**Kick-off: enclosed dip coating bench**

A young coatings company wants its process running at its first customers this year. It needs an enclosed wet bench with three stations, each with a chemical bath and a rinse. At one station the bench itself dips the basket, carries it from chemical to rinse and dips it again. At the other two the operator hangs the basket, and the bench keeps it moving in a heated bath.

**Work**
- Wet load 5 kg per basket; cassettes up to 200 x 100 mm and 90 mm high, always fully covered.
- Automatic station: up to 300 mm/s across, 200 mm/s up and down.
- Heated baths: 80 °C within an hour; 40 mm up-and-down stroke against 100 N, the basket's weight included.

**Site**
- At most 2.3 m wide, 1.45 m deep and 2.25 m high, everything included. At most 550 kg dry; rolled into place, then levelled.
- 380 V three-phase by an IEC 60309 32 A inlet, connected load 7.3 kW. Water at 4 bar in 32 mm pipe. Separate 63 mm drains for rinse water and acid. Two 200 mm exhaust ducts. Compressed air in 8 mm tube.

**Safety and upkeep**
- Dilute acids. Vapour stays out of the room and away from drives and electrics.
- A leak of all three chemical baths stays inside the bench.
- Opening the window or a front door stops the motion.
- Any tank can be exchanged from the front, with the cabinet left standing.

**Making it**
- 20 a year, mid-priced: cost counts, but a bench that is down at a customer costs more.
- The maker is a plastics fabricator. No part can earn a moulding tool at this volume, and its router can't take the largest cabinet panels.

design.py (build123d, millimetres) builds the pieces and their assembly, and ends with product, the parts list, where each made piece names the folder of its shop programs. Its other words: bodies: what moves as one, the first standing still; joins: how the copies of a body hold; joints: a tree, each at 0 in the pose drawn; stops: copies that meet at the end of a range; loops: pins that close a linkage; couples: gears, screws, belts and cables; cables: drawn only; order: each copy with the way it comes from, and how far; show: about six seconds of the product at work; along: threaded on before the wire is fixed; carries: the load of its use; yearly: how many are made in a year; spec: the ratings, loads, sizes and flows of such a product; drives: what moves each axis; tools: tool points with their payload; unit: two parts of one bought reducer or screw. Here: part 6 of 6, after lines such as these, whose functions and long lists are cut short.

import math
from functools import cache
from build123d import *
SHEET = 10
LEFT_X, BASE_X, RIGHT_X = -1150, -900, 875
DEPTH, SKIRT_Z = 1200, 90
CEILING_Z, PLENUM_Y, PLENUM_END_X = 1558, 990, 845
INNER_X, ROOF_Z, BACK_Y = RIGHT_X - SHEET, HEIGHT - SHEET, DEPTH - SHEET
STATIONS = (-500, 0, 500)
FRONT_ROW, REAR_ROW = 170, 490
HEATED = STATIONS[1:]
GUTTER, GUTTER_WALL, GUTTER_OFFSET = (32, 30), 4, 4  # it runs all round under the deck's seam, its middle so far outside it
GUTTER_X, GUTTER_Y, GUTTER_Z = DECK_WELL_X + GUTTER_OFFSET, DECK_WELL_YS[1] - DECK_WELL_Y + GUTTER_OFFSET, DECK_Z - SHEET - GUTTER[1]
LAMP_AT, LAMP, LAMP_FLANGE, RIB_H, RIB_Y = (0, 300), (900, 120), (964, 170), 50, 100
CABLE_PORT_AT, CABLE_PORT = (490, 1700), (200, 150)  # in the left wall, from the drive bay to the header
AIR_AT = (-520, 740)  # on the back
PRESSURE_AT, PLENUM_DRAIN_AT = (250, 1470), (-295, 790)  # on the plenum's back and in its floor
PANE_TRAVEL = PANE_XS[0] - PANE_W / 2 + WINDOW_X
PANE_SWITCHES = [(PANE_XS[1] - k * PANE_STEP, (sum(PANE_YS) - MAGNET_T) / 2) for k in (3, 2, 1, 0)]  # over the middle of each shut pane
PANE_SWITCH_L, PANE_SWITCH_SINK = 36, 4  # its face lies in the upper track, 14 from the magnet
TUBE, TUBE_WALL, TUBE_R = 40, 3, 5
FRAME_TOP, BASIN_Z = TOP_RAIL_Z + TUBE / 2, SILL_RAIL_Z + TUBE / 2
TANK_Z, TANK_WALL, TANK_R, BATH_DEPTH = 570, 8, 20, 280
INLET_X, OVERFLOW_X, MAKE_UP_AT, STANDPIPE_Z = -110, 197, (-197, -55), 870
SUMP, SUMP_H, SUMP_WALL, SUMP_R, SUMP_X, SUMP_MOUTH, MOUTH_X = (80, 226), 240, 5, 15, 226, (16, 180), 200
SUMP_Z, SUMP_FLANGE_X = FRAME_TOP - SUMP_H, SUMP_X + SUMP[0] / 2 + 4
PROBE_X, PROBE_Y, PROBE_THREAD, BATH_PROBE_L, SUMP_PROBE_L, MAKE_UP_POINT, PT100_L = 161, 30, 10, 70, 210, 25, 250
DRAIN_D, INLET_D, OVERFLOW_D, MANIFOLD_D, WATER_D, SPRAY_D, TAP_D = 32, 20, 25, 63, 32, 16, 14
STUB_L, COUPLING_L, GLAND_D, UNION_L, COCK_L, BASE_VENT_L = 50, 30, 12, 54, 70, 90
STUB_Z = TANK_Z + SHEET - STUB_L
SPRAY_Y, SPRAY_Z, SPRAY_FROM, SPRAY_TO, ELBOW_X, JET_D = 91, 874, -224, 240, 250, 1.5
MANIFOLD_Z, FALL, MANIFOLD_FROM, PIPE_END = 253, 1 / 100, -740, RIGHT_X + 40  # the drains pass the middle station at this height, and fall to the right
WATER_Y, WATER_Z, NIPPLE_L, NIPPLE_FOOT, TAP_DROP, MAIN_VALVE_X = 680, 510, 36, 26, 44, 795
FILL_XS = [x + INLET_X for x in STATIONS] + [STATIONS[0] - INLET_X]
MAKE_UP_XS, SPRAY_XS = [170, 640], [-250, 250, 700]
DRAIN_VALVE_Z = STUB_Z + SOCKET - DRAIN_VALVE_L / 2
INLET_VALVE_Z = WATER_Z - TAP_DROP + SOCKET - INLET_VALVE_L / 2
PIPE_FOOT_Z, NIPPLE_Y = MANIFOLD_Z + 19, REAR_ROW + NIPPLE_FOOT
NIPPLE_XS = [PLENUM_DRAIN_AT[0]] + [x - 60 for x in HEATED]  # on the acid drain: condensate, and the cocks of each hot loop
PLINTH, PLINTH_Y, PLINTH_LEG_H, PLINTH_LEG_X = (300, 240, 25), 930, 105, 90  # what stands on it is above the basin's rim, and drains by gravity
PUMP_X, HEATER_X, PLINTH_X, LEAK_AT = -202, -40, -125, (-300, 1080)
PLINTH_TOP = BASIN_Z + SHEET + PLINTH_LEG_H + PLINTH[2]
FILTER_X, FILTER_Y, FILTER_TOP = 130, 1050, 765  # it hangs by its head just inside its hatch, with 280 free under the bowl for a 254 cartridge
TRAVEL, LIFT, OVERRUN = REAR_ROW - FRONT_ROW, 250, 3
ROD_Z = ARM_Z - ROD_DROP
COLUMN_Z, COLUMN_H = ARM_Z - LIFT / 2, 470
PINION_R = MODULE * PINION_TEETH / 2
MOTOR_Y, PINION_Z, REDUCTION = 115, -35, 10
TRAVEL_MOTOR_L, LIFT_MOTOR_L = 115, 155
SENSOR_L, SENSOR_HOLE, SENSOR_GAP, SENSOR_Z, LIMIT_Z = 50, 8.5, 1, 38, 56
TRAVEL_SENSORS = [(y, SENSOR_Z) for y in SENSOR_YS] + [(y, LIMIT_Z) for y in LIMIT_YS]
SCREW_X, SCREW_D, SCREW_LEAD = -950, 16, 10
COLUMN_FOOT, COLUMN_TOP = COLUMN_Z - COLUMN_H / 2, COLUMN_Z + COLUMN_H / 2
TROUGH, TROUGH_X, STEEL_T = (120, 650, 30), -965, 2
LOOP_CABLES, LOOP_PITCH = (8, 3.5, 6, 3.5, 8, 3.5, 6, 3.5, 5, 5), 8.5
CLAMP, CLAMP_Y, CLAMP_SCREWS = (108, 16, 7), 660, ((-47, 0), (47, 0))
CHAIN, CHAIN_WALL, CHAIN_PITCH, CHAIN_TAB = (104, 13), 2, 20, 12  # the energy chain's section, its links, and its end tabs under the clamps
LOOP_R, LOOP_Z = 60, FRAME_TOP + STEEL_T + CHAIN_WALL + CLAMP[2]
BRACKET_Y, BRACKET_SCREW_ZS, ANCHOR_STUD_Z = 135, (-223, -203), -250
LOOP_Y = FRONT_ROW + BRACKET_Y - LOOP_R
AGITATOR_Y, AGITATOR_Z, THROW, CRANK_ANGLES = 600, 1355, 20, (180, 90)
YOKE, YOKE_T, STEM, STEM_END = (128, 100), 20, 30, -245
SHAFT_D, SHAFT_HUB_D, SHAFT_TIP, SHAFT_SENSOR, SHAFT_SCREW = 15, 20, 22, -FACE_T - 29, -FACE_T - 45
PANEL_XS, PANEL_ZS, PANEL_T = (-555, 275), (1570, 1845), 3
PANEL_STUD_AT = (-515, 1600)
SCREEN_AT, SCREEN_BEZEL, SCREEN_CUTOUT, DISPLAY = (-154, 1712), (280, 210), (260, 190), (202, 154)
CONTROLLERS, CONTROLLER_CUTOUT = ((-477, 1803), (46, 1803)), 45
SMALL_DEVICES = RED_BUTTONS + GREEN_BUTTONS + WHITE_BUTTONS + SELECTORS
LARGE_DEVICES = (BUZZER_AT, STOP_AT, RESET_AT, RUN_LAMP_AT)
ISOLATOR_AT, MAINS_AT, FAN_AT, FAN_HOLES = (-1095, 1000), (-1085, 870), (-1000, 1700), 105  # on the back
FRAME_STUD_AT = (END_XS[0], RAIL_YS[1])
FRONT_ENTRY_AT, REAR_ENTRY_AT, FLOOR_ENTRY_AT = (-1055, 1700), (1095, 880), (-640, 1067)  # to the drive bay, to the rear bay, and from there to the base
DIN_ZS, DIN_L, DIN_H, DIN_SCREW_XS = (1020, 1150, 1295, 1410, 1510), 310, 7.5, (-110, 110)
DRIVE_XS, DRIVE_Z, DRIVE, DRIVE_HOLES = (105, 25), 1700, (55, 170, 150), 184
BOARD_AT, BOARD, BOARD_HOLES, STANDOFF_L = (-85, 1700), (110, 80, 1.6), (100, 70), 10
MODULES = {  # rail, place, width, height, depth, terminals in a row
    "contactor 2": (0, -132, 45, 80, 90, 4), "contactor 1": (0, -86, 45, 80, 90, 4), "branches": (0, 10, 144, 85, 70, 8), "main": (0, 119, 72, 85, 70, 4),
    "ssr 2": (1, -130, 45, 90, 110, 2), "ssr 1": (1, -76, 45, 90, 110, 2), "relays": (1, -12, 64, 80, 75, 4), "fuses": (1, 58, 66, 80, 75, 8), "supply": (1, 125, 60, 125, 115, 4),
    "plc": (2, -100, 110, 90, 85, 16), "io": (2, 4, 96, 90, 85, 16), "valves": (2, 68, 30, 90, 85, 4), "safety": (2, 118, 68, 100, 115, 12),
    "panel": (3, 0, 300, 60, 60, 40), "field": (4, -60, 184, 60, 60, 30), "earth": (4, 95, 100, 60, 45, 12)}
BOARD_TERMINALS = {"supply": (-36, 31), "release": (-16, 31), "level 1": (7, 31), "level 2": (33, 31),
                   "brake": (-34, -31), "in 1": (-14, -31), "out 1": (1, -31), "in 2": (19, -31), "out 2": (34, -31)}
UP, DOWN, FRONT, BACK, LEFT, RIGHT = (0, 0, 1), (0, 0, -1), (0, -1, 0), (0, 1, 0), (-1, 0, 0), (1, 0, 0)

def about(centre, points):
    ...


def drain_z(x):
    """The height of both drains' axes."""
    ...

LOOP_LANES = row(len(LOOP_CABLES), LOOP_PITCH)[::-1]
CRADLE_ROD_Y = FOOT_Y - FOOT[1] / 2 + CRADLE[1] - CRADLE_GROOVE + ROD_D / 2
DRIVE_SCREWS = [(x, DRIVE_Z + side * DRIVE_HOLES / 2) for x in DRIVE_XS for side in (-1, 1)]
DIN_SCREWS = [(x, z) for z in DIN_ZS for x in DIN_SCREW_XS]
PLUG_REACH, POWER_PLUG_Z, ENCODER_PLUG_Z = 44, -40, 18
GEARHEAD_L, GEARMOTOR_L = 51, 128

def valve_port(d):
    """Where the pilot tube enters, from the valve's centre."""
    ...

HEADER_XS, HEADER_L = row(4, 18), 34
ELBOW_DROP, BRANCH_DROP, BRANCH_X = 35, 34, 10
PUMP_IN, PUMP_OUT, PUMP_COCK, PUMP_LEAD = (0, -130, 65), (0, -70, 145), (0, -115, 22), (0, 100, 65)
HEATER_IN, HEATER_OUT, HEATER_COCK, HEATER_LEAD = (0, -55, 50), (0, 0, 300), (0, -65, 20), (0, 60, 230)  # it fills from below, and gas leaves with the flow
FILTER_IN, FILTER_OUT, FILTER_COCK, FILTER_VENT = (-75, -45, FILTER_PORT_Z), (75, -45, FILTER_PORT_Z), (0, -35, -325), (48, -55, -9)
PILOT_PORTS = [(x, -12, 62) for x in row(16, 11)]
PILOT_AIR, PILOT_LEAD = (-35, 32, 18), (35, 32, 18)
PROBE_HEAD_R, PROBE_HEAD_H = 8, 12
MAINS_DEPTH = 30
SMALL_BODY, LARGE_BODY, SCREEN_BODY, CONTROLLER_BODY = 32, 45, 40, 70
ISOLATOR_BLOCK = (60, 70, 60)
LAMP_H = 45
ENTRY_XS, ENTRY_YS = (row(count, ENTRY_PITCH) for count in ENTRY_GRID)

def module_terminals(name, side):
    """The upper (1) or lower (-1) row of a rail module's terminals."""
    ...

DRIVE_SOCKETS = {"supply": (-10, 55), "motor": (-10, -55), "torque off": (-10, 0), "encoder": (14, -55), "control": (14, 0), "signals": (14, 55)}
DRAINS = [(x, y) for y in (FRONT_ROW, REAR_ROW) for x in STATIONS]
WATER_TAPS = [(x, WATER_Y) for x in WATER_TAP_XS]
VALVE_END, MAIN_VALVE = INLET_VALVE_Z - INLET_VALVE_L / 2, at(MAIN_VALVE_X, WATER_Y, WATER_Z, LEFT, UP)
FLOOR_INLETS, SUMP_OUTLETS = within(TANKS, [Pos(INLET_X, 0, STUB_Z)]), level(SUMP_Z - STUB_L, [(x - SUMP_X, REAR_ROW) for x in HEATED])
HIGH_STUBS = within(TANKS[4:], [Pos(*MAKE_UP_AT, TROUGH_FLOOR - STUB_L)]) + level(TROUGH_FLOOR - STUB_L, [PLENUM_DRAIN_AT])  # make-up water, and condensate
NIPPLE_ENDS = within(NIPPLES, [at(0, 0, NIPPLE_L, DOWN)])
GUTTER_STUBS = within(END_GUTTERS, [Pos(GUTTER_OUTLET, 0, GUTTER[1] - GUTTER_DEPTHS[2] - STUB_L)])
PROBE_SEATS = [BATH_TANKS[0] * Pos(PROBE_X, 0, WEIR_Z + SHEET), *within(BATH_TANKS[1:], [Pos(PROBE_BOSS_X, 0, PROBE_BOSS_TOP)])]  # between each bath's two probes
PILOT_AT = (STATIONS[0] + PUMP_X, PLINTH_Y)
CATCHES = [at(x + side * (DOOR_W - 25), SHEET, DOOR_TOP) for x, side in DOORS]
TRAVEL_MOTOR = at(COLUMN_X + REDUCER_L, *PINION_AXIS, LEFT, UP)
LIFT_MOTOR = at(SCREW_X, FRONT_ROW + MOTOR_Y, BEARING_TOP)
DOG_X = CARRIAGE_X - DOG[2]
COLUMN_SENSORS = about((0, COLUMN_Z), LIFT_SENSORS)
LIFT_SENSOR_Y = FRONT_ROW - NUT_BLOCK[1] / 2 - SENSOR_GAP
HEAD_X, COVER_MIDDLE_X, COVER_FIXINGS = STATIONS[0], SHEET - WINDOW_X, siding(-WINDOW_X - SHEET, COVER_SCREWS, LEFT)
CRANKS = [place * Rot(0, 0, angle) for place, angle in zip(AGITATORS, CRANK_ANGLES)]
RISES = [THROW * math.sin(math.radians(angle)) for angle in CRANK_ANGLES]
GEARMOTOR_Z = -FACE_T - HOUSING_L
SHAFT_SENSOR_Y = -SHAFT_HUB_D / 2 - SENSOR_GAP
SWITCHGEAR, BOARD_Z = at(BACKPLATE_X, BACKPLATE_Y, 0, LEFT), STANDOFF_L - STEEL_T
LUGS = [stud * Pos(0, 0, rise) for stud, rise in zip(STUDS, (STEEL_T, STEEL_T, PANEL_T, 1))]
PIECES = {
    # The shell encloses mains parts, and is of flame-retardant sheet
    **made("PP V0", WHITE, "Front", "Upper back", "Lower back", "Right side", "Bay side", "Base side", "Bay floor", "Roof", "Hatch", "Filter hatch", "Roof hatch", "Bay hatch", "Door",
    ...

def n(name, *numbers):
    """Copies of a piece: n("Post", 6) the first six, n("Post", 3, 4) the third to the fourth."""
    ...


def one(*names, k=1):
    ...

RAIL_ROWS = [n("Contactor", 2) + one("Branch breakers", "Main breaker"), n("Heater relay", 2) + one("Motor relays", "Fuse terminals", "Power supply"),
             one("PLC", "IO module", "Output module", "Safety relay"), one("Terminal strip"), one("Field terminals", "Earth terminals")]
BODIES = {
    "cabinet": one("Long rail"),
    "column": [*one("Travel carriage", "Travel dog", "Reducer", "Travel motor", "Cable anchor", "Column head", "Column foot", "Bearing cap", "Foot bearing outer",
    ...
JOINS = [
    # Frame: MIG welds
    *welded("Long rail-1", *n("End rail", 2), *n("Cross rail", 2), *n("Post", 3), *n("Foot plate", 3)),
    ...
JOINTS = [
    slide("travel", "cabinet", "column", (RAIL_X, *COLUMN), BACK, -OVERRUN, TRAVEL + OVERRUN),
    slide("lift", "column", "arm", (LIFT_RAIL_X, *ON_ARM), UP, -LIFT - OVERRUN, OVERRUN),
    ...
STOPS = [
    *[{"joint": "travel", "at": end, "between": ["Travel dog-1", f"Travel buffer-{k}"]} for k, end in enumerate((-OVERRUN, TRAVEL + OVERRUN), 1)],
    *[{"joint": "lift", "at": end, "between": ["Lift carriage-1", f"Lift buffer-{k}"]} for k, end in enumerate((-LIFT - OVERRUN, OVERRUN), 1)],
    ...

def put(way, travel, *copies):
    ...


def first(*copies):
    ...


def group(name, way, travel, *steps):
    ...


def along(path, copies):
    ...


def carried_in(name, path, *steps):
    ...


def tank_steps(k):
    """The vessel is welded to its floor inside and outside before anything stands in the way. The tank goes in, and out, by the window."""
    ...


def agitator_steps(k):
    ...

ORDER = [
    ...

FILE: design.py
    *[step for k in (4, 5, 6, 1, 2, 3) for step in tank_steps(k)], *[along([[0, 0, 130], [0, -400, 0]], n(name, 6)) for name in ("Tank washer", "Tank screw")],
    put(DOWN, 30, n("Suction valve", 2), n("Return valve", 2)), put(RIGHT, 1700, "Lower track-1"),
    *carried_in("deck plate", [[0, 0, 30], [0, -700, 0]], first("Deck plate-1"), put(UP, 40, one("White bath rim", "Natural bath rim"))),
    *group("cover", RIGHT, 400, first("Slot plate-1"), put(RIGHT, 30, n("Cover upright", 2)), put(RIGHT, 30, "Cover sill-1"), put(RIGHT, 30, "Baffle-1"),
           put(RIGHT, 30, "Slot cover-1"), put(RIGHT, 60, "Tongue plug-1")),
    *[along([[-30, 0, 0], [0, -20, 0], [-350, 0, 0]], n(name, 4)) for name in ("Cover washer", "Cover screw")],
    *agitator_steps(1), *agitator_steps(2),
    *group("head", RIGHT, 160, first("Head base-1"), put(UP, 50, "Head cover-1"), put(DOWN, 30, "Hook plate-1"), put(DOWN, 40, n("Hook", 2))), put(UP, 30, n("Thumb screw", 2)),
    *carried_in("basket", [[0, 0, 22], [0, -300, 0]], first("Tray side-1"), put(BACK, 30, n("Tray end", 2)), put(BACK, 30, "Tray side-2"), put(DOWN, 30, n("Tray bar", 2)),
                put(LEFT, 30, "Hanger-1"), put(RIGHT, 30, "Basket rod-1"), put(DOWN, 30, n("Rod peg", 2)), put(RIGHT, 30, "Hanger-2"),
                put(LEFT, 40, "Hanger screw-1"), put(RIGHT, 40, "Hanger screw-2")),
    *[step for k, way_in in ((3, 1000), (1, 1000), (4, 560), (2, 560)) for step in group(
        f"pane with magnet {k}", RIGHT, way_in, first(f"Pane-{k}"), put(FRONT, 10, f"Pane magnet-{k}"), put(BACK if k <= 2 else FRONT, 10, f"Pane catch-{k}"))],
    put(RIGHT, 80, "Jamb-1"), put(RIGHT, 80, "Right side-1"), put(RIGHT, 30, n("Side washer", 6)), put(RIGHT, 30, n("Side screw", 6)),

    put(LEFT, 40, "Base side-1"), put(LEFT, 30, n("Side washer", 7, 9)), put(LEFT, 30, n("Side screw", 7, 9)), put(LEFT, 280, "Bay floor-1"),
    *group("bay side", LEFT, 40, first("Bay side-1"), put(RIGHT, 20, "Door stop-1")),
    *carried_in("switchgear", [[-30, 0, 0], [0, 7, 0], [-320, 0, 0]], first("Backplate-1"),
                put(RIGHT, 20, n("Standoff", 4), n("Backplate nut", len(DIN_SCREWS + DRIVE_SCREWS)), "Earth stud-2"), put(LEFT, 20, "Earth lug-2"), put(LEFT, 20, "Earth nut-2"),
                put(LEFT, 30, n("DIN rail", len(DIN_ZS)), n("Servo drive", 2), "Relay board-1"),
                put(LEFT, 170, n("DIN rail screw", len(DIN_SCREWS)), n("Drive screw", 4), n("Board screw", 4)), put(LEFT, 30, *RAIL_ROWS)),
    put(LEFT, 340, n("Backplate screw", 6)),
    *group("cubicle door", LEFT, 60, first("Gear door-1"), *[put(LEFT, 20, one("Fixed leaf", "Door leaf", k=j)) for j in (9, 10, 11)],
           put(LEFT, 40, one("Lock body", "Lock plug")), put(RIGHT, 30, "Large ring nut-5")),
    *[along([[20, 0, 0], [0, 400, 0]], one(name)) for name in ("Lock tongue", "Lock screw")],
    *group("back", BACK, 80, first("Lower back-1"), put(UP, 30, "Upper back-1"), put(FRONT, 40, "Fan-1"), put(BACK, 60, one("Isolator", "Mains inlet", "Air inlet")),
           put(BACK, 60, n("Inlet screw", 4), n("Fan screw", 4)), put(FRONT, 50, "Isolator block-1")),
    *[step for k in (1, 2, 3, 4) for step in group(f"service door {k}", FRONT, 40, first(f"Door-{k}"), put(BACK, 20, f"Door strike-{k}"),
                                                    *[put(FRONT, 20, one("Fixed leaf", "Door leaf", k=j)) for j in (2 * k - 1, 2 * k)])],
    *group("panel", FRONT, 100, first("Control panel-1"), put(FRONT, 20, "Earth stud-3"), put(BACK, 20, "Earth lug-3"), put(BACK, 20, "Earth nut-3"),
           put(FRONT, 60, one("Touch screen", "Display")), *[put(FRONT, 90, one("Temperature controller", "Readout", k=k)) for k in (1, 2)],
           put(FRONT, 60, n("Red button", 7), n("Green button", 6), n("White button", 6), n("Selector", 2), one("Buzzer", "Stop button", "Reset button", "Run lamp")),
           put(BACK, 90, "Screen clip-1", n("Controller clip", 2), n("Small ring nut", 21), n("Large ring nut", 4))),
    put(FRONT, 30, n("Panel screw", 6)),
    put(BACK, 30, "Filter hatch-1", n("Hatch", 2)), put(BACK, 30, n("Hatch screw", 18)), put(UP, 120, n("Roof hatch", 2)), put(UP, 120, n("Hatch screw", 19, 30)),
    put(LEFT, 30, "Bay hatch-1"), put(LEFT, 30, n("Bay hatch screw", 8)),
]


# ======== Cables and hoses

POWER, SIGNAL, SERVO_POWER, FEEDBACK, EARTH = "black rubber", "grey rubber", "#e07b1a rubber", "#2f8f4e rubber", "#b7c81e rubber"
HOSE, AIR_TUBE = "#dfe6e6 plastic", "#2f7fd0 plastic"
LOOM_X, BAY_DROP_Y, RISE_Y = -1010, 750, FRONT_ROW + MOTOR_Y + 100
PILOT_Z, DOOR_WIRE_Z, BASE_RUN_Z, HOSE_Z = TANK_Z - 18, 640, FILTER_TOP + 11, 302
PROBE_RUN_Z, PROBE_RISE_Y, PROBE_OVER_Z = 792, 720, 836


def cable(d, finish, *points, carried=0):
    """Straight runs with bends of 3.5 d between them; the column carries the last few points."""
    points = [Vector(p) for p in points]
    ways = [(b - a).normalized() for a, b in zip(points, points[1:])]
    bodies = ["cabinet"] * (len(points) - carried) + ["column"] * carried
    through = [(bodies[0], points[0], ways[0])]
    for body, corner, before, after in zip(bodies[1:], points[1:], ways, ways[1:]):
        lead = 3.5 * d * math.tan(math.radians(before.get_angle(after)) / 2)
        through += [(body, corner - before * lead, before), (body, corner + after * lead, after)] if lead > 0.1 else [(body, corner, after)]
    through.append((bodies[-1], points[-1], ways[-1]))
    return {"d": d, "finish": finish, "through": [[body, [round(v, 1) for v in point], [round(v, 3) for v in way]] for body, point, way in through]}


def in_cubicle(x, y, z):
    return tuple((SWITCHGEAR * Pos(x, y, z)).position)


def terminal(name, side, way):
    (rail, middle), (x, y, depth) = MODULES[name][:2], module_terminals(name, side)[way]
    return in_cubicle(middle + x, DIN_ZS[rail] + y, depth)


def socket(drive, name):
    return in_cubicle(DRIVE_XS[drive] + DRIVE_SOCKETS[name][0], DRIVE_Z + DRIVE_SOCKETS[name][1], DRIVE[2])


def on_board(name):
    return in_cubicle(*about(BOARD_AT, [BOARD_TERMINALS[name]])[0], BOARD_Z + BOARD[2])


def out_to(y, point):
    """Straight out to the front or the rear."""
    return point, (point[0], y, point[2])


def to_loom(x, point):
    """From a terminal straight out to a loom."""
    return point, (x, *point[1:])


def lane(k):
    return LOOM_X - 6 * (k % 8)


def link(k, d, finish, start, end):
    return cable(d, finish, *to_loom(lane(k), start), *to_loom(lane(k), end)[::-1])


def forward(k, start):
    """To the k-th hole of the front entry; gives the points, and the hole's x and z."""
    x, z = FRONT_ENTRY_AT[0] + ENTRY_YS[k % len(ENTRY_YS)], FRONT_ENTRY_AT[1] - ENTRY_XS[k // len(ENTRY_YS)]
    return [*to_loom(x, start), (x, start[1], z)], x, z


def to_header(k, d, finish, start, *tail):
    """Over the drives and through the port in the left wall."""
    (points, x, z), y = forward(k, start), CABLE_PORT_AT[0] + ENTRY_YS[k % len(ENTRY_YS)]
    return cable(d, finish, *points, (x, y, z), (tail[0][0], y, z), *[(u, v, z if w is None else w) for u, v, w in tail])


def to_device(place, body):
    return out_to(130, (place[0], body - PANEL_T, place[1]))[::-1]


def to_pane_switch(x, y):
    top = CEILING_Z - PANE_SWITCH_SINK + PANE_SWITCH_L
    return (x, 170, None), (x, 110, top + 13), (x, y, top + 13), (x, y, top)


def to_column(k, finish, start, *tail):
    """Down the drive bay, through the trough's clamp and the energy chain, and up from the anchor's clamp."""
    (points, hole_x, hole_z), d, x, top = forward(k, start), LOOP_CABLES[k], TROUGH_X + LOOP_LANES[k], LOOP_Z + 2 * LOOP_R
    run = cable(d, finish, *points, (hole_x, BAY_DROP_Y, hole_z), (x, BAY_DROP_Y, LOOP_Z), (x, CLAMP_Y - CHAIN_TAB, LOOP_Z))
    rise = cable(d, finish, (x, LOOP_Y, top), (x, RISE_Y, top), *[(x if p[0] is None else p[0], *p[1:]) for p in tail], carried=len(tail) + 2)
    bend = [["column", [x, LOOP_Y - LOOP_R * math.sin(a), LOOP_Z + LOOP_R * (1 - math.cos(a))], [0, -math.cos(a), math.sin(a)]] for a in map(math.radians, range(0, 180, 45))]
    return {**run, "through": run["through"] + bend + rise["through"]}


def to_plug(motor, z, across=0):
    return out_to(RISE_Y, tuple((motor * Pos(across, PLUG_REACH, z)).position))[::-1]


def to_lift_sensor(x, z):
    under, ahead = COLUMN_FOOT - 33, LIFT_SENSOR_Y - SENSOR_L - (30 if z < COLUMN_Z else 45)
    return (None, RISE_Y, under), (None, ahead, under), (x, ahead, z), (x, LIFT_SENSOR_Y - SENSOR_L, z)


def to_travel_sensor(k, start, y, z):
    (points, hole_x, hole_z), x = forward(k, start), LEFT_X + 19
    return cable(3.5, SIGNAL, *points, (hole_x, BAY_DROP_Y, hole_z), (x, BAY_DROP_Y, CEILING_Z), (x, y, z), (DOG_X - SENSOR_GAP - SENSOR_L, y, z))


def rearward(column, tier, start):
    """To a hole of the rear entry; gives the points, and the hole's y and z."""
    x, y, z = lane(column + tier), REAR_ENTRY_AT[0] + ENTRY_XS[column], REAR_ENTRY_AT[1] + ENTRY_YS[tier]
    return [*to_loom(x, start), (x, y, z)], y, z


def to_rear_bay(k, d, finish, start, *tail):
    """Along the rear bay through the loom brackets, and up behind its unit."""
    points, y, z = rearward(len(ENTRY_YS) + k % 4, 1 + 2 * (k // 4), start)
    return cable(d, finish, *points, (tail[0][0], y, z), (tail[0][0], y, tail[0][2]), *tail)


def to_base(k, d, finish, start, *tail):
    """Down through the floor entry, and along under the rear bay; the tail begins in its lane."""
    tier = 2 * (k // len(ENTRY_YS))
    (points, y, z), x = rearward(k % len(ENTRY_YS), tier, start), FLOOR_ENTRY_AT[0] + ENTRY_XS[5 + tier]
    return cable(d, finish, *points, (x, y, z), (x, y, tail[0][2]), *[(u, y if v is None else v, w) for u, v, w in tail])


def to_probe(bath, side):
    """Forward between the rear bearer and the gutter, and up beside the collar; at the cold bath, in through a gland."""
    (x, y, z), low, over, rise = PROBE_SEATS[bath].position, PROBE_RUN_Z + 3 * side, PROBE_OVER_Z + 4 * side, PROBE_RISE_Y + 4 * side
    if bath:
        beside, y, z = x - PROBE_HEAD_R - 15, y + side * PROBE_Y, z + PROBE_HEAD_H / 2
        tail = [(x - PROBE_HEAD_R, y, z)]
    else:
        beside, y, z = GUTTER[0] / 2 - GUTTER_X + 7, y + side * SPRAY_Y, SPRAY_Z
        tail = [(x, y, z), (x, REAR_ROW + side * (PROBE_Y + PROBE_HEAD_R), z)]
    return (beside, None, low), (beside, rise, low), (beside, rise, over), (beside, y, over), (beside, y, z), *tail


def to_lug(k, way):
    """The rim of an earth lug, and the straight run that leaves it along way."""
    rim = (LUGS[k] * Pos(0, 0, 3)).position + Vector(way) * 5
    return tuple(rim + Vector(way) * 45), tuple(rim)


def above_catch(door, side):
    """From a door switch's left or right terminal up to the wire that links the four."""
    x, y, z = (CATCHES[door] * Pos(8 * side, 9, 14)).position
    return (x, y, z), (x, y, DOOR_WIRE_Z)


def on_plinth(x, point):
    return x + point[0], PLINTH_Y + point[1], PLINTH_TOP + point[2]


def down_to(lead):
    return (lead[0], None, BASE_RUN_Z), (lead[0], None, lead[2]), lead

def hose_nut(place):
    """Where a hose leaves the coupling that stands there."""
    return tuple((place * Pos(0, 0, -COUPLING_L)).position)


def recirculation(x, header):
    """Sump, suction valve, pump, heater from below, filter, return valve, bath floor. With both valves shut, three cocks and the filter's vent empty it to the acid drain."""
    pump_in, pump_out, pump_cock = (on_plinth(x + PUMP_X, p) for p in (PUMP_IN, PUMP_OUT, PUMP_COCK))
    heater_in, heater_out, heater_cock = (on_plinth(x + HEATER_X, p) for p in (HEATER_IN, HEATER_OUT, HEATER_COCK))
    filter_in, filter_out, filter_cock, vent = (tuple(Vector(x + FILTER_X, FILTER_Y, FILTER_TOP) + p) for p in (FILTER_IN, FILTER_OUT, FILTER_COCK, FILTER_VENT))
    sump, back, valve_l = x - SUMP_X, x - INLET_X, COCK_L + COUPLING_L
    waste = [*[out_to(770, cock) for cock in (pump_cock, heater_cock)], (*out_to(900, filter_cock), (x + 50, 780, HOSE_Z)), (*out_to(830, vent), (x + 150, 830, HOSE_Z))]
    return [cable(20, HOSE, (sump, REAR_ROW, SUMP_Z - STUB_L - valve_l), (sump, REAR_ROW, pump_in[2]), *out_to(650, pump_in)[::-1]),
            cable(16, HOSE, pump_out, (*pump_out[:2], 490), (heater_in[0], 815, 490), *out_to(815, heater_in)[::-1]),
            cable(16, HOSE, heater_out, (*heater_out[:2], 640), *out_to(910, filter_in)[::-1]),
            cable(16, HOSE, *out_to(795, filter_out), (x + 90, 795, 360), (back, REAR_ROW, 360), (back, REAR_ROW, STUB_Z - valve_l)),
            *[cable(10, HOSE, *points, *out_to(650, (header + u, NIPPLE_Y + NIPPLE_L + HEADER_L, drain_z(header)))[::-1]) for points, u in zip(waste, HEADER_XS)]]


def pilot_tube(k, x, *tail):
    start, y = on_plinth(PILOT_AT[0], PILOT_PORTS[k]), WATER_Y + 32 + 4.2 * k
    return cable(4, AIR_TUBE, start, (*start[:2], PILOT_Z), (start[0], y, PILOT_Z), (x, y, PILOT_Z), (x, tail[0][1], PILOT_Z), *tail)


DRAIN_PORTS = [tuple(Vector(x, y, DRAIN_VALVE_Z) + valve_port(DRAIN_D)) for x, y in DRAINS]
MAIN_PORT = tuple((MAIN_VALVE * Pos(*valve_port(DRAIN_D))).position)
PILOT_ENDS = sorted([(x - 40 - y / 30, (x, y, PILOT_Z), (x, y, z)) for x, y, z in DRAIN_PORTS] + [(MAIN_PORT[0] - 25, (MAIN_PORT[0] - 25, *MAIN_PORT[1:]), MAIN_PORT)] +
                    [(x, tuple(Vector(x, y, INLET_VALVE_Z) + valve_port(INLET_D))) for x, y in WATER_TAPS])
FILLED = [hose_nut(place) for place in FLOOR_INLETS[:4] + HIGH_STUBS]
GUTTER_HOSES = [(hose_nut(stub), hose_nut(nipple)) for stub, nipple in zip(GUTTER_STUBS, NIPPLE_ENDS[3:])]
HOSES = [
    *[cable(16, HOSE, (x, WATER_Y, VALVE_END - COUPLING_L), (x, WATER_Y, HOSE_Z), (*end[:2], HOSE_Z), end) for x, end in zip(FILL_XS + MAKE_UP_XS, FILLED)],
    cable(16, HOSE, FILLED[-1], *out_to(PLENUM_DRAIN_AT[1], hose_nut(NIPPLE_ENDS[0]))[::-1]),
    *[cable(16, HOSE, start, (*start[:2], 520), (*end[:2], 420), end) for start, end in GUTTER_HOSES],
    *[cable(10, HOSE, (tap + side * BRANCH_X, WATER_Y, VALVE_END - BRANCH_DROP), (tap + side * BRANCH_X, WATER_Y, z), (x + ELBOW_X + side * BRANCH_X, WATER_Y - 90, z),
            (x + ELBOW_X, FRONT_ROW + side * SPRAY_Y, z), (x + ELBOW_X, FRONT_ROW + side * SPRAY_Y, SPRAY_Z - ELBOW_DROP))
      for x, tap in zip(STATIONS, SPRAY_XS) for side, z in ((-1, HOSE_Z), (1, HOSE_Z + 14))],
    *[hose for x, header in zip(HEATED, NIPPLE_XS[1:]) for hose in recirculation(x, header)],
    *[pilot_tube(k, *valve) for k, valve in enumerate(PILOT_ENDS)],
    cable(8, AIR_TUBE, *out_to(1120, (AIR_AT[0], BACK_Y, AIR_AT[1])), *out_to(1120, on_plinth(PILOT_AT[0], PILOT_AIR))[::-1]),
]

LIFT_WAY, TRAVEL_WAY, LEVEL_WAY, PT100_WAY, TOP_WAY, PRESSURE_WAY, LEAK_WAY, FAN_WAY = 0, 4, 9, 12, 15, 17, 18, 19  # on the field terminals
BUZZER_WAY, RUN_LAMP_WAY, CONTROLLER_WAY = (len(SMALL_DEVICES) + k for k in range(3))  # on the terminal strip, after the small buttons
FUSED = (*[terminal(name, -1, 0) for name in ("plc", "io", "valves", "safety")], terminal("panel", -1, 39), terminal("field", -1, 29), on_board("supply"))
BACKPLATE_LINKS = [
    (13, POWER, terminal("main", -1, 3), terminal("branches", -1, 3)),
    *[(d, POWER, terminal("branches", 1, k), terminal(f"contactor {2 - k // 3}", 1, k % 3)) for k, d in enumerate((9, 9, 7, 7, 7, 7))],
    (6, POWER, terminal("branches", 1, 6), terminal("supply", 1, 0)),
    *[(7, POWER, terminal("contactor 1", -1, k), socket(k, "supply")) for k in (0, 1)],
    *[(9, POWER, terminal("contactor 2", -1, k), terminal(f"ssr {k + 1}", 1, 0)) for k in (0, 1)],
    *[(7, POWER, terminal(f"contactor {k + 1}", -1, 2), terminal("relays", 1, k)) for k in (0, 1)],
    (6, SIGNAL, terminal("supply", -1, 0), terminal("fuses", -1, 0)), *[(5, SIGNAL, terminal("fuses", 1, k), end) for k, end in enumerate(FUSED)],
    *[(5, SIGNAL, terminal("safety", -1, k), terminal(f"contactor {k}", 1, 3)) for k in (1, 2)], (4, SIGNAL, terminal("safety", -1, 3), terminal("plc", -1, 6)),
    *[(5, SIGNAL, terminal("safety", -1, 4 + k), socket(k, "torque off")) for k in (0, 1)],
    (5, POWER, on_board("brake"), terminal("safety", 1, 8)), (5, SIGNAL, terminal("safety", -1, 9), terminal("valves", -1, 1)),
    *[(7, SIGNAL, terminal("plc", 1, 2 + 2 * k), socket(k, "control")) for k in (0, 1)], (6, SIGNAL, terminal("plc", 1, 12), terminal("io", 1, 3)),
    (6, SIGNAL, terminal("io", 1, 5), terminal("valves", 1, 3)), (5, SIGNAL, terminal("io", -1, 4), terminal("relays", 1, 3)),
    *[(9, SIGNAL, terminal("io", 1, 12 + k), terminal("panel", -1, 37 + k)) for k in (0, 1)], (9, SIGNAL, terminal("plc", 1, 8), terminal("field", -1, 28)),
    *[(4, SIGNAL, terminal("field", -1, way), socket(k, "signals")) for k, way in enumerate((TRAVEL_WAY + 3, LIFT_WAY + 2))],
    *[(4, SIGNAL, terminal("field", -1, LEVEL_WAY + k), on_board(f"level {k}")) for k in (1, 2)],
    (4, SIGNAL, terminal("field", -1, PT100_WAY), terminal("io", 1, 8)),
    *[(4, SIGNAL, terminal("field", -1, PT100_WAY + k), terminal("panel", -1, CONTROLLER_WAY + k - 1)) for k in (1, 2)],
    (4, SIGNAL, socket(1, "signals"), on_board("release")), *[(4, SIGNAL, on_board(f"out {k}"), terminal(f"ssr {k}", 1, 1)) for k in (1, 2)],
]
COLUMN_DRIVES = [
    (SERVO_POWER, socket(0, "motor"), *to_plug(TRAVEL_MOTOR, POWER_PLUG_Z)), (FEEDBACK, socket(0, "encoder"), *to_plug(TRAVEL_MOTOR, ENCODER_PLUG_Z - TRAVEL_MOTOR_L)),
    (SERVO_POWER, socket(1, "motor"), *to_plug(LIFT_MOTOR, POWER_PLUG_Z, 5)), (FEEDBACK, socket(1, "encoder"), *to_plug(LIFT_MOTOR, ENCODER_PLUG_Z - LIFT_MOTOR_L))]
COLUMN_LINKS = [
    *[item for k, place in enumerate(COLUMN_SENSORS) for item in (COLUMN_DRIVES[k], (SIGNAL, terminal("field", 1, LIFT_WAY + k), *to_lift_sensor(*place)))],
    (POWER, terminal("safety", -1, 8), *to_plug(LIFT_MOTOR, POWER_PLUG_Z, -6)),
    (EARTH, terminal("earth", 1, 2), (to_lug(0, BACK)[1][0], RISE_Y, COLUMN_Z + ANCHOR_STUD_Z), to_lug(0, BACK)[1]),
]
LAMP_END = LAMP_AT[0] - LAMP[0] / 2 - 5, LAMP_AT[1], CEILING_Z + SHEET + LAMP_H / 2
HEADER_LINKS = [
    *[(4, SIGNAL, on_board(f"in {k}"), *to_device((x + 10, z), CONTROLLER_BODY)) for k, (x, z) in enumerate(CONTROLLERS, 1)],
    *[(5, SIGNAL, terminal("panel", 1, CONTROLLER_WAY + k), *to_device((x - 10, z), CONTROLLER_BODY)) for k, (x, z) in enumerate(CONTROLLERS)],
    *[(4, SIGNAL, terminal("panel", 1, k), *to_device(place, SMALL_BODY)) for k, place in enumerate(sorted(SMALL_DEVICES))],
    *[(4, SIGNAL, start, *to_device(place, LARGE_BODY)) for start, place in zip(
        (terminal("panel", 1, BUZZER_WAY), terminal("safety", 1, 0), terminal("safety", 1, 1), terminal("panel", 1, RUN_LAMP_WAY)), LARGE_DEVICES)],
    (6, SIGNAL, terminal("plc", 1, 0), *to_device((SCREEN_AT[0] + 60, SCREEN_AT[1]), SCREEN_BODY)),
    (5, EARTH, terminal("earth", 1, 4), (PANEL_STUD_AT[0], 130, PANEL_STUD_AT[1] + 50), *to_lug(2, UP)),
    (6, POWER, terminal("branches", 1, 7), (LAMP_END[0] - 100, LAMP_END[1], None), (LAMP_END[0] - 100, *LAMP_END[1:]), LAMP_END),
    *[(3.5, SIGNAL, terminal("safety", 1, 2 + k), *to_pane_switch(*place)) for k, place in enumerate(PANE_SWITCHES)],
]
REAR_LINKS = [
    *[(3.5, SIGNAL, terminal("field", 1, TOP_WAY + k), *[(x, AGITATOR_Y - SHAFT_SENSOR, AGITATOR_Z + SHAFT_SENSOR_Y - SENSOR_L - drop) for drop in (30, 0)]) for k, x in enumerate(HEATED)],
    (4, SIGNAL, terminal("field", 1, PRESSURE_WAY), (PRESSURE_AT[0], PLENUM_Y + SHEET + 50, PRESSURE_AT[1])),
    *[(7, POWER, terminal("relays", -1, k), (x + 20, AGITATOR_Y - GEARMOTOR_Z + GEARMOTOR_L, AGITATOR_Z)) for k, x in enumerate(HEATED)],
]
DOOR_WIRE_X = -760
BASE_LINKS = [
    *[(4, SIGNAL, terminal("field", 1, way + k), *to_probe(k, side)) for way, side in ((LEVEL_WAY, -1), (PT100_WAY, 1)) for k in range(3)],
    (8, SIGNAL, terminal("valves", -1, 3), *down_to(on_plinth(PILOT_AT[0], PILOT_LEAD))),
    *[(9, POWER, terminal(f"ssr {k}", -1, 0), *down_to(on_plinth(x + HEATER_X, HEATER_LEAD))) for k, x in enumerate(HEATED, 1)],
    *[(7, POWER, terminal("relays", -1, 2 + k), *down_to(on_plinth(x + PUMP_X, PUMP_LEAD))) for k, x in enumerate(HEATED)],
    (4, SIGNAL, terminal("field", 1, LEAK_WAY), (LEAK_AT[0], None, BASE_RUN_Z), (*LEAK_AT, 260), (*LEAK_AT, BASIN_Z + SHEET + 18)),
    (3.5, SIGNAL, terminal("safety", 1, 6), (DOOR_WIRE_X, None, DOOR_WIRE_Z), (DOOR_WIRE_X, SHEET + 9, DOOR_WIRE_Z), *above_catch(0, -1)[::-1]),
]
ROUND_POST = [(x, SHEET + TUBE + 9, DOOR_WIRE_Z) for x in (-100, 100)]
INLET_BACK, ISOLATOR_Y, MAINS_IN = (MAINS_AT[0], DEPTH - MAINS_DEPTH, MAINS_AT[1]), BACK_Y - ISOLATOR_BLOCK[2], terminal("main", 1, 0)
FRAME_LUG, FAN_LEAD = (FRAME_STUD_AT[0] - 7.2, FRAME_STUD_AT[1], FRAME_TOP + 2), (FAN_AT[0], BACK_Y - 12, FAN_AT[1] - 60)

# Supply rails. Inlet, isolator and all switchgear are in the dry cubicle.
#   380 V 3~ + N, 16 A a phase at most: mains inlet, isolator, 25 A breaker with residual-current trip, branch breakers (4 x 4 mm2, d 13).
#   Earth: from the inlet to the earth terminals; from there frame, column, backplate and panel each have a wire and a stud of their own.
#   220 V, each circuit on its own breaker, cable and contactor pole. Contactor 1: two servo drives (6 A each; 2.8 A, 8.4 A peak) and the agitators (6 A; 0.3 A each).
#   Contactor 2: two heaters (16 A each; 13.6 A on 3 x 2.5 mm2, d 9, through a solid-state relay) and the pumps (6 A; 0.5 A each). Power supply and lamp: 6 A each.
#   24 V, 10 A: power supply, then a 2 A fuse each for PLC and screen, I/O module, output module, safety relay, terminal strip, field terminals and relay board.
#   A way of either strip has four levels (24 V, 0 V, two signals) and serves one device; system cables take the signals to the PLC and its I/O module.
# Drivers and inputs. Each cable holds all the cores of its unit.
#   Travel and lift motors: their servo drive, on 4 x 0.75 mm2 (orange); their encoders: the same drive (green). All pass the energy chain, at 7.5 d or more.
#   The drives limit either axis to 300 N, and read its two limit switches.
#   The column travels only while the upper lift sensor is on, and the arm dips only while an end sensor of the travel is on; the middle one is the home sensor.
#   Lift brake, 0.3 A: relay K1 of the relay board, released by the lift drive, in series with a contact of the safety relay. Agitator motors and pumps: motor relays.
#   Heaters: controller, relay K2 or K3 (held by that bath's sump probe), solid-state relay; each has a flow switch, a thermostat and a thermal fuse of its own.
#   Sump probes: the upper point has the PLC make up with water, the lower one stops pump and heater. Leak sensor: the PLC shuts the main valve and stops the pumps.
#   PLC, 15 of 16 inputs: five home and end sensors, two top sensors, five level points, pressure and leak (all by the field terminals), and the safety relay.
#   PLC, 6 of 16 outputs: pulse, direction and enable of each servo drive.
#   I/O module, 21 of 32 inputs: 19 buttons and two selectors; 25 of 32 outputs: 19 button lamps, buzzer and run lamp (all by the terminal strip), and four motor relays.
#   Output module, 16 of 16: the pilot valves, 0.7 A in all. PT100s: field terminals, then the I/O module (cold bath) or the bath's own controller.
#   Stop button, reset button, the four pane switches and the door switches (in series): safety relay, which watches both contactors' mirror contacts.
#   An open pane or door cuts both drives' safe-torque-off inputs, the brake, contactor 1 and the output module's load supply; the stop button cuts contactor 2 too.
#   Nothing mutes the guards: the stations are taught from the screen, behind shut panes.
CABLES = [
    cable(13, POWER, *out_to(ISOLATOR_Y - 60, INLET_BACK), *out_to(ISOLATOR_Y - 60, (ISOLATOR_AT[0], ISOLATOR_Y, ISOLATOR_AT[1] - 20))[::-1]),
    cable(13, POWER, (ISOLATOR_AT[0], ISOLATOR_Y, ISOLATOR_AT[1] + 20), (ISOLATOR_AT[0], ISOLATOR_Y - 150, ISOLATOR_AT[1] + 20), *to_loom(ISOLATOR_AT[0], MAINS_IN)[::-1]),
    cable(5, EARTH, *out_to(ISOLATOR_Y - 30, (INLET_BACK[0] + 16, *INLET_BACK[1:])), *to_loom(INLET_BACK[0] + 16, terminal("earth", -1, 0))[::-1]),
    cable(5, EARTH, *to_loom(LOOM_X, terminal("earth", -1, 6)), (LOOM_X, FRAME_LUG[1], 900), (*FRAME_LUG[:2], 900), FRAME_LUG),
    cable(5, EARTH, *to_loom(LOOM_X, terminal("earth", 1, 6)), *to_loom(LOOM_X, to_lug(1, FRONT)[0])[::-1], to_lug(1, FRONT)[1]),
    cable(4, SIGNAL, *to_loom(FAN_LEAD[0], terminal("field", 1, FAN_WAY)), (*FAN_LEAD[:2], FAN_LEAD[2] - 60), FAN_LEAD),
    *[link(k, *item) for k, item in enumerate(BACKPLATE_LINKS)],
    *[to_column(k, *item) for k, item in enumerate(COLUMN_LINKS)],
    *[to_travel_sensor(len(COLUMN_LINKS) + k, terminal("field", 1, TRAVEL_WAY + k), y, COLUMN_Z + z) for k, (y, z) in enumerate(TRAVEL_SENSORS)],
    *[to_header(k, *item) for k, item in enumerate(HEADER_LINKS, len(COLUMN_LINKS) + len(TRAVEL_SENSORS))],
    *[to_rear_bay(k, *item) for k, item in enumerate(REAR_LINKS)],
    *[to_base(k, *item) for k, item in enumerate(BASE_LINKS)],
    *[cable(3.5, SIGNAL, *above_catch(k, 1), *between, *above_catch(k + 1, -1)[::-1]) for k, between in enumerate(([], ROUND_POST, []))],
    *HOSES,
]

DIP = ((TRAVEL, 0), (TRAVEL, -LIFT), (TRAVEL, 0), (0, 0), (0, -LIFT), (0, 0))
SHOW = [
    {"light": True, "seconds": 0.2},
    *[{"move": {"travel": travel, "lift": lift, "eccentric 1": 180 * k, "eccentric 2": 180 * k}, "seconds": 1.25} for k, (travel, lift) in enumerate(DIP, 1)],
    {"move": {f"pane {k}": -PANE_TRAVEL for k in (1, 2, 3, 4)}, "seconds": 0.6},
    {"move": {f"eccentric {k}": 180 * len(DIP) + 240 for k in (1, 2)}, "seconds": 1.5, "steady": True},
]

HEATER_CELSIUS = 90  # the baths run at 80 at most; the heaters are wetted, and their thermostats open here
PAYLOAD = 5  # kg
SERVO_TORQUE, EFFICIENCY = 1.27, 0.88  # N m
TRAVEL_FORCE = round(SERVO_TORQUE * REDUCTION * EFFICIENCY * 1000 / PINION_R, -1)
LIFT_FORCE = round(SERVO_TORQUE * math.tau * EFFICIENCY * 1000 / SCREW_LEAD, -1)

product = {
    "name": "Automated dip coating wet bench",
    "yearly": 20,
    "pieces": PIECES, "bodies": BODIES, "joins": JOINS, "joints": JOINTS, "stops": STOPS,
    "loops": [{"between": [f"yoke {k}", f"eccentric {k}"], "type": "slot", "at": list((crank * Pos(THROW, 0, YOKE_T / 2)).position), "axis": list(FRONT), "along": list(RIGHT)}
              for k, crank in enumerate(CRANKS, 1)],
    "couples": [
        {"follows": "pinion", "drive": "travel", "ratio": math.degrees(1 / PINION_R), "between": one("Pinion", "Rack")},
        {"follows": "travel rotor", "drive": "pinion", "ratio": REDUCTION, "between": one("Reducer input", "Reducer output"), "unit": True},
        {"follows": "lift screw", "drive": "lift", "ratio": -360 / SCREW_LEAD, "between": one("Ball screw", "Ball nut"), "unit": True},
        {"follows": "lift rotor", "drive": "lift screw", "between": one("Motor pulley", "Screw pulley"), "belt": "Belt-1"}],
    "drives": [
        {"joint": "travel", "by": one("Travel motor", "Travel rotor"), "rated": TRAVEL_FORCE, "peak": 2 * TRAVEL_FORCE, "speed": 300},
        {"joint": "lift", "by": one("Lift motor", "Lift rotor"), "rated": LIFT_FORCE, "peak": 3 * LIFT_FORCE, "speed": 200, "brake": True},
        *[{"joint": f"eccentric {k}", "by": one("Gearmotor", "Gearmotor shaft", k=k), "rated": 6, "peak": 8, "speed": 160} for k in (1, 2)]],
    "tools": [{"on": "Hook-1", "at": [HEAD_X, FRONT_ROW, ROD_Z], "payload_kg": PAYLOAD},
              *[{"on": f"Cradle-{k}", "at": [x, REAR_ROW, AGITATOR_Z + rise + CRADLE_ROD_Y], "payload_kg": PAYLOAD} for k, (x, rise) in enumerate(zip(HEATED, RISES), 1)]],
    "carries": [{"on": n("Tray bar", 2), "newtons": 10 * PAYLOAD}, *[{"on": [cradle], "newtons": 10 * PAYLOAD + 7} for cradle in n("Cradle", 2)]],  # a cradle bears the basket too
    "cables": CABLES, "order": ORDER, "show": SHOW,
    "spec": {"grams": 480000, "volts": 380, "watts": 7300,  # the dry mass is an estimate
             "hot": {copy: HEATER_CELSIUS for copy in n("Heater", 2)},
             "work": [{"drive": f"eccentric {k}", "by": "motor", "out": f"yoke {k}", "travel": 2 * THROW, "newtons": 100, "rated": 6000} for k in (1, 2)],
             "flows": [{"of": "water", "bar": 0.05, "in": [0, y, TANK_Z], "out": [PIPE_END - 5, y, drain_z(PIPE_END - 5)], "bore": 20} for y in (FRONT_ROW, REAR_ROW)]},
}
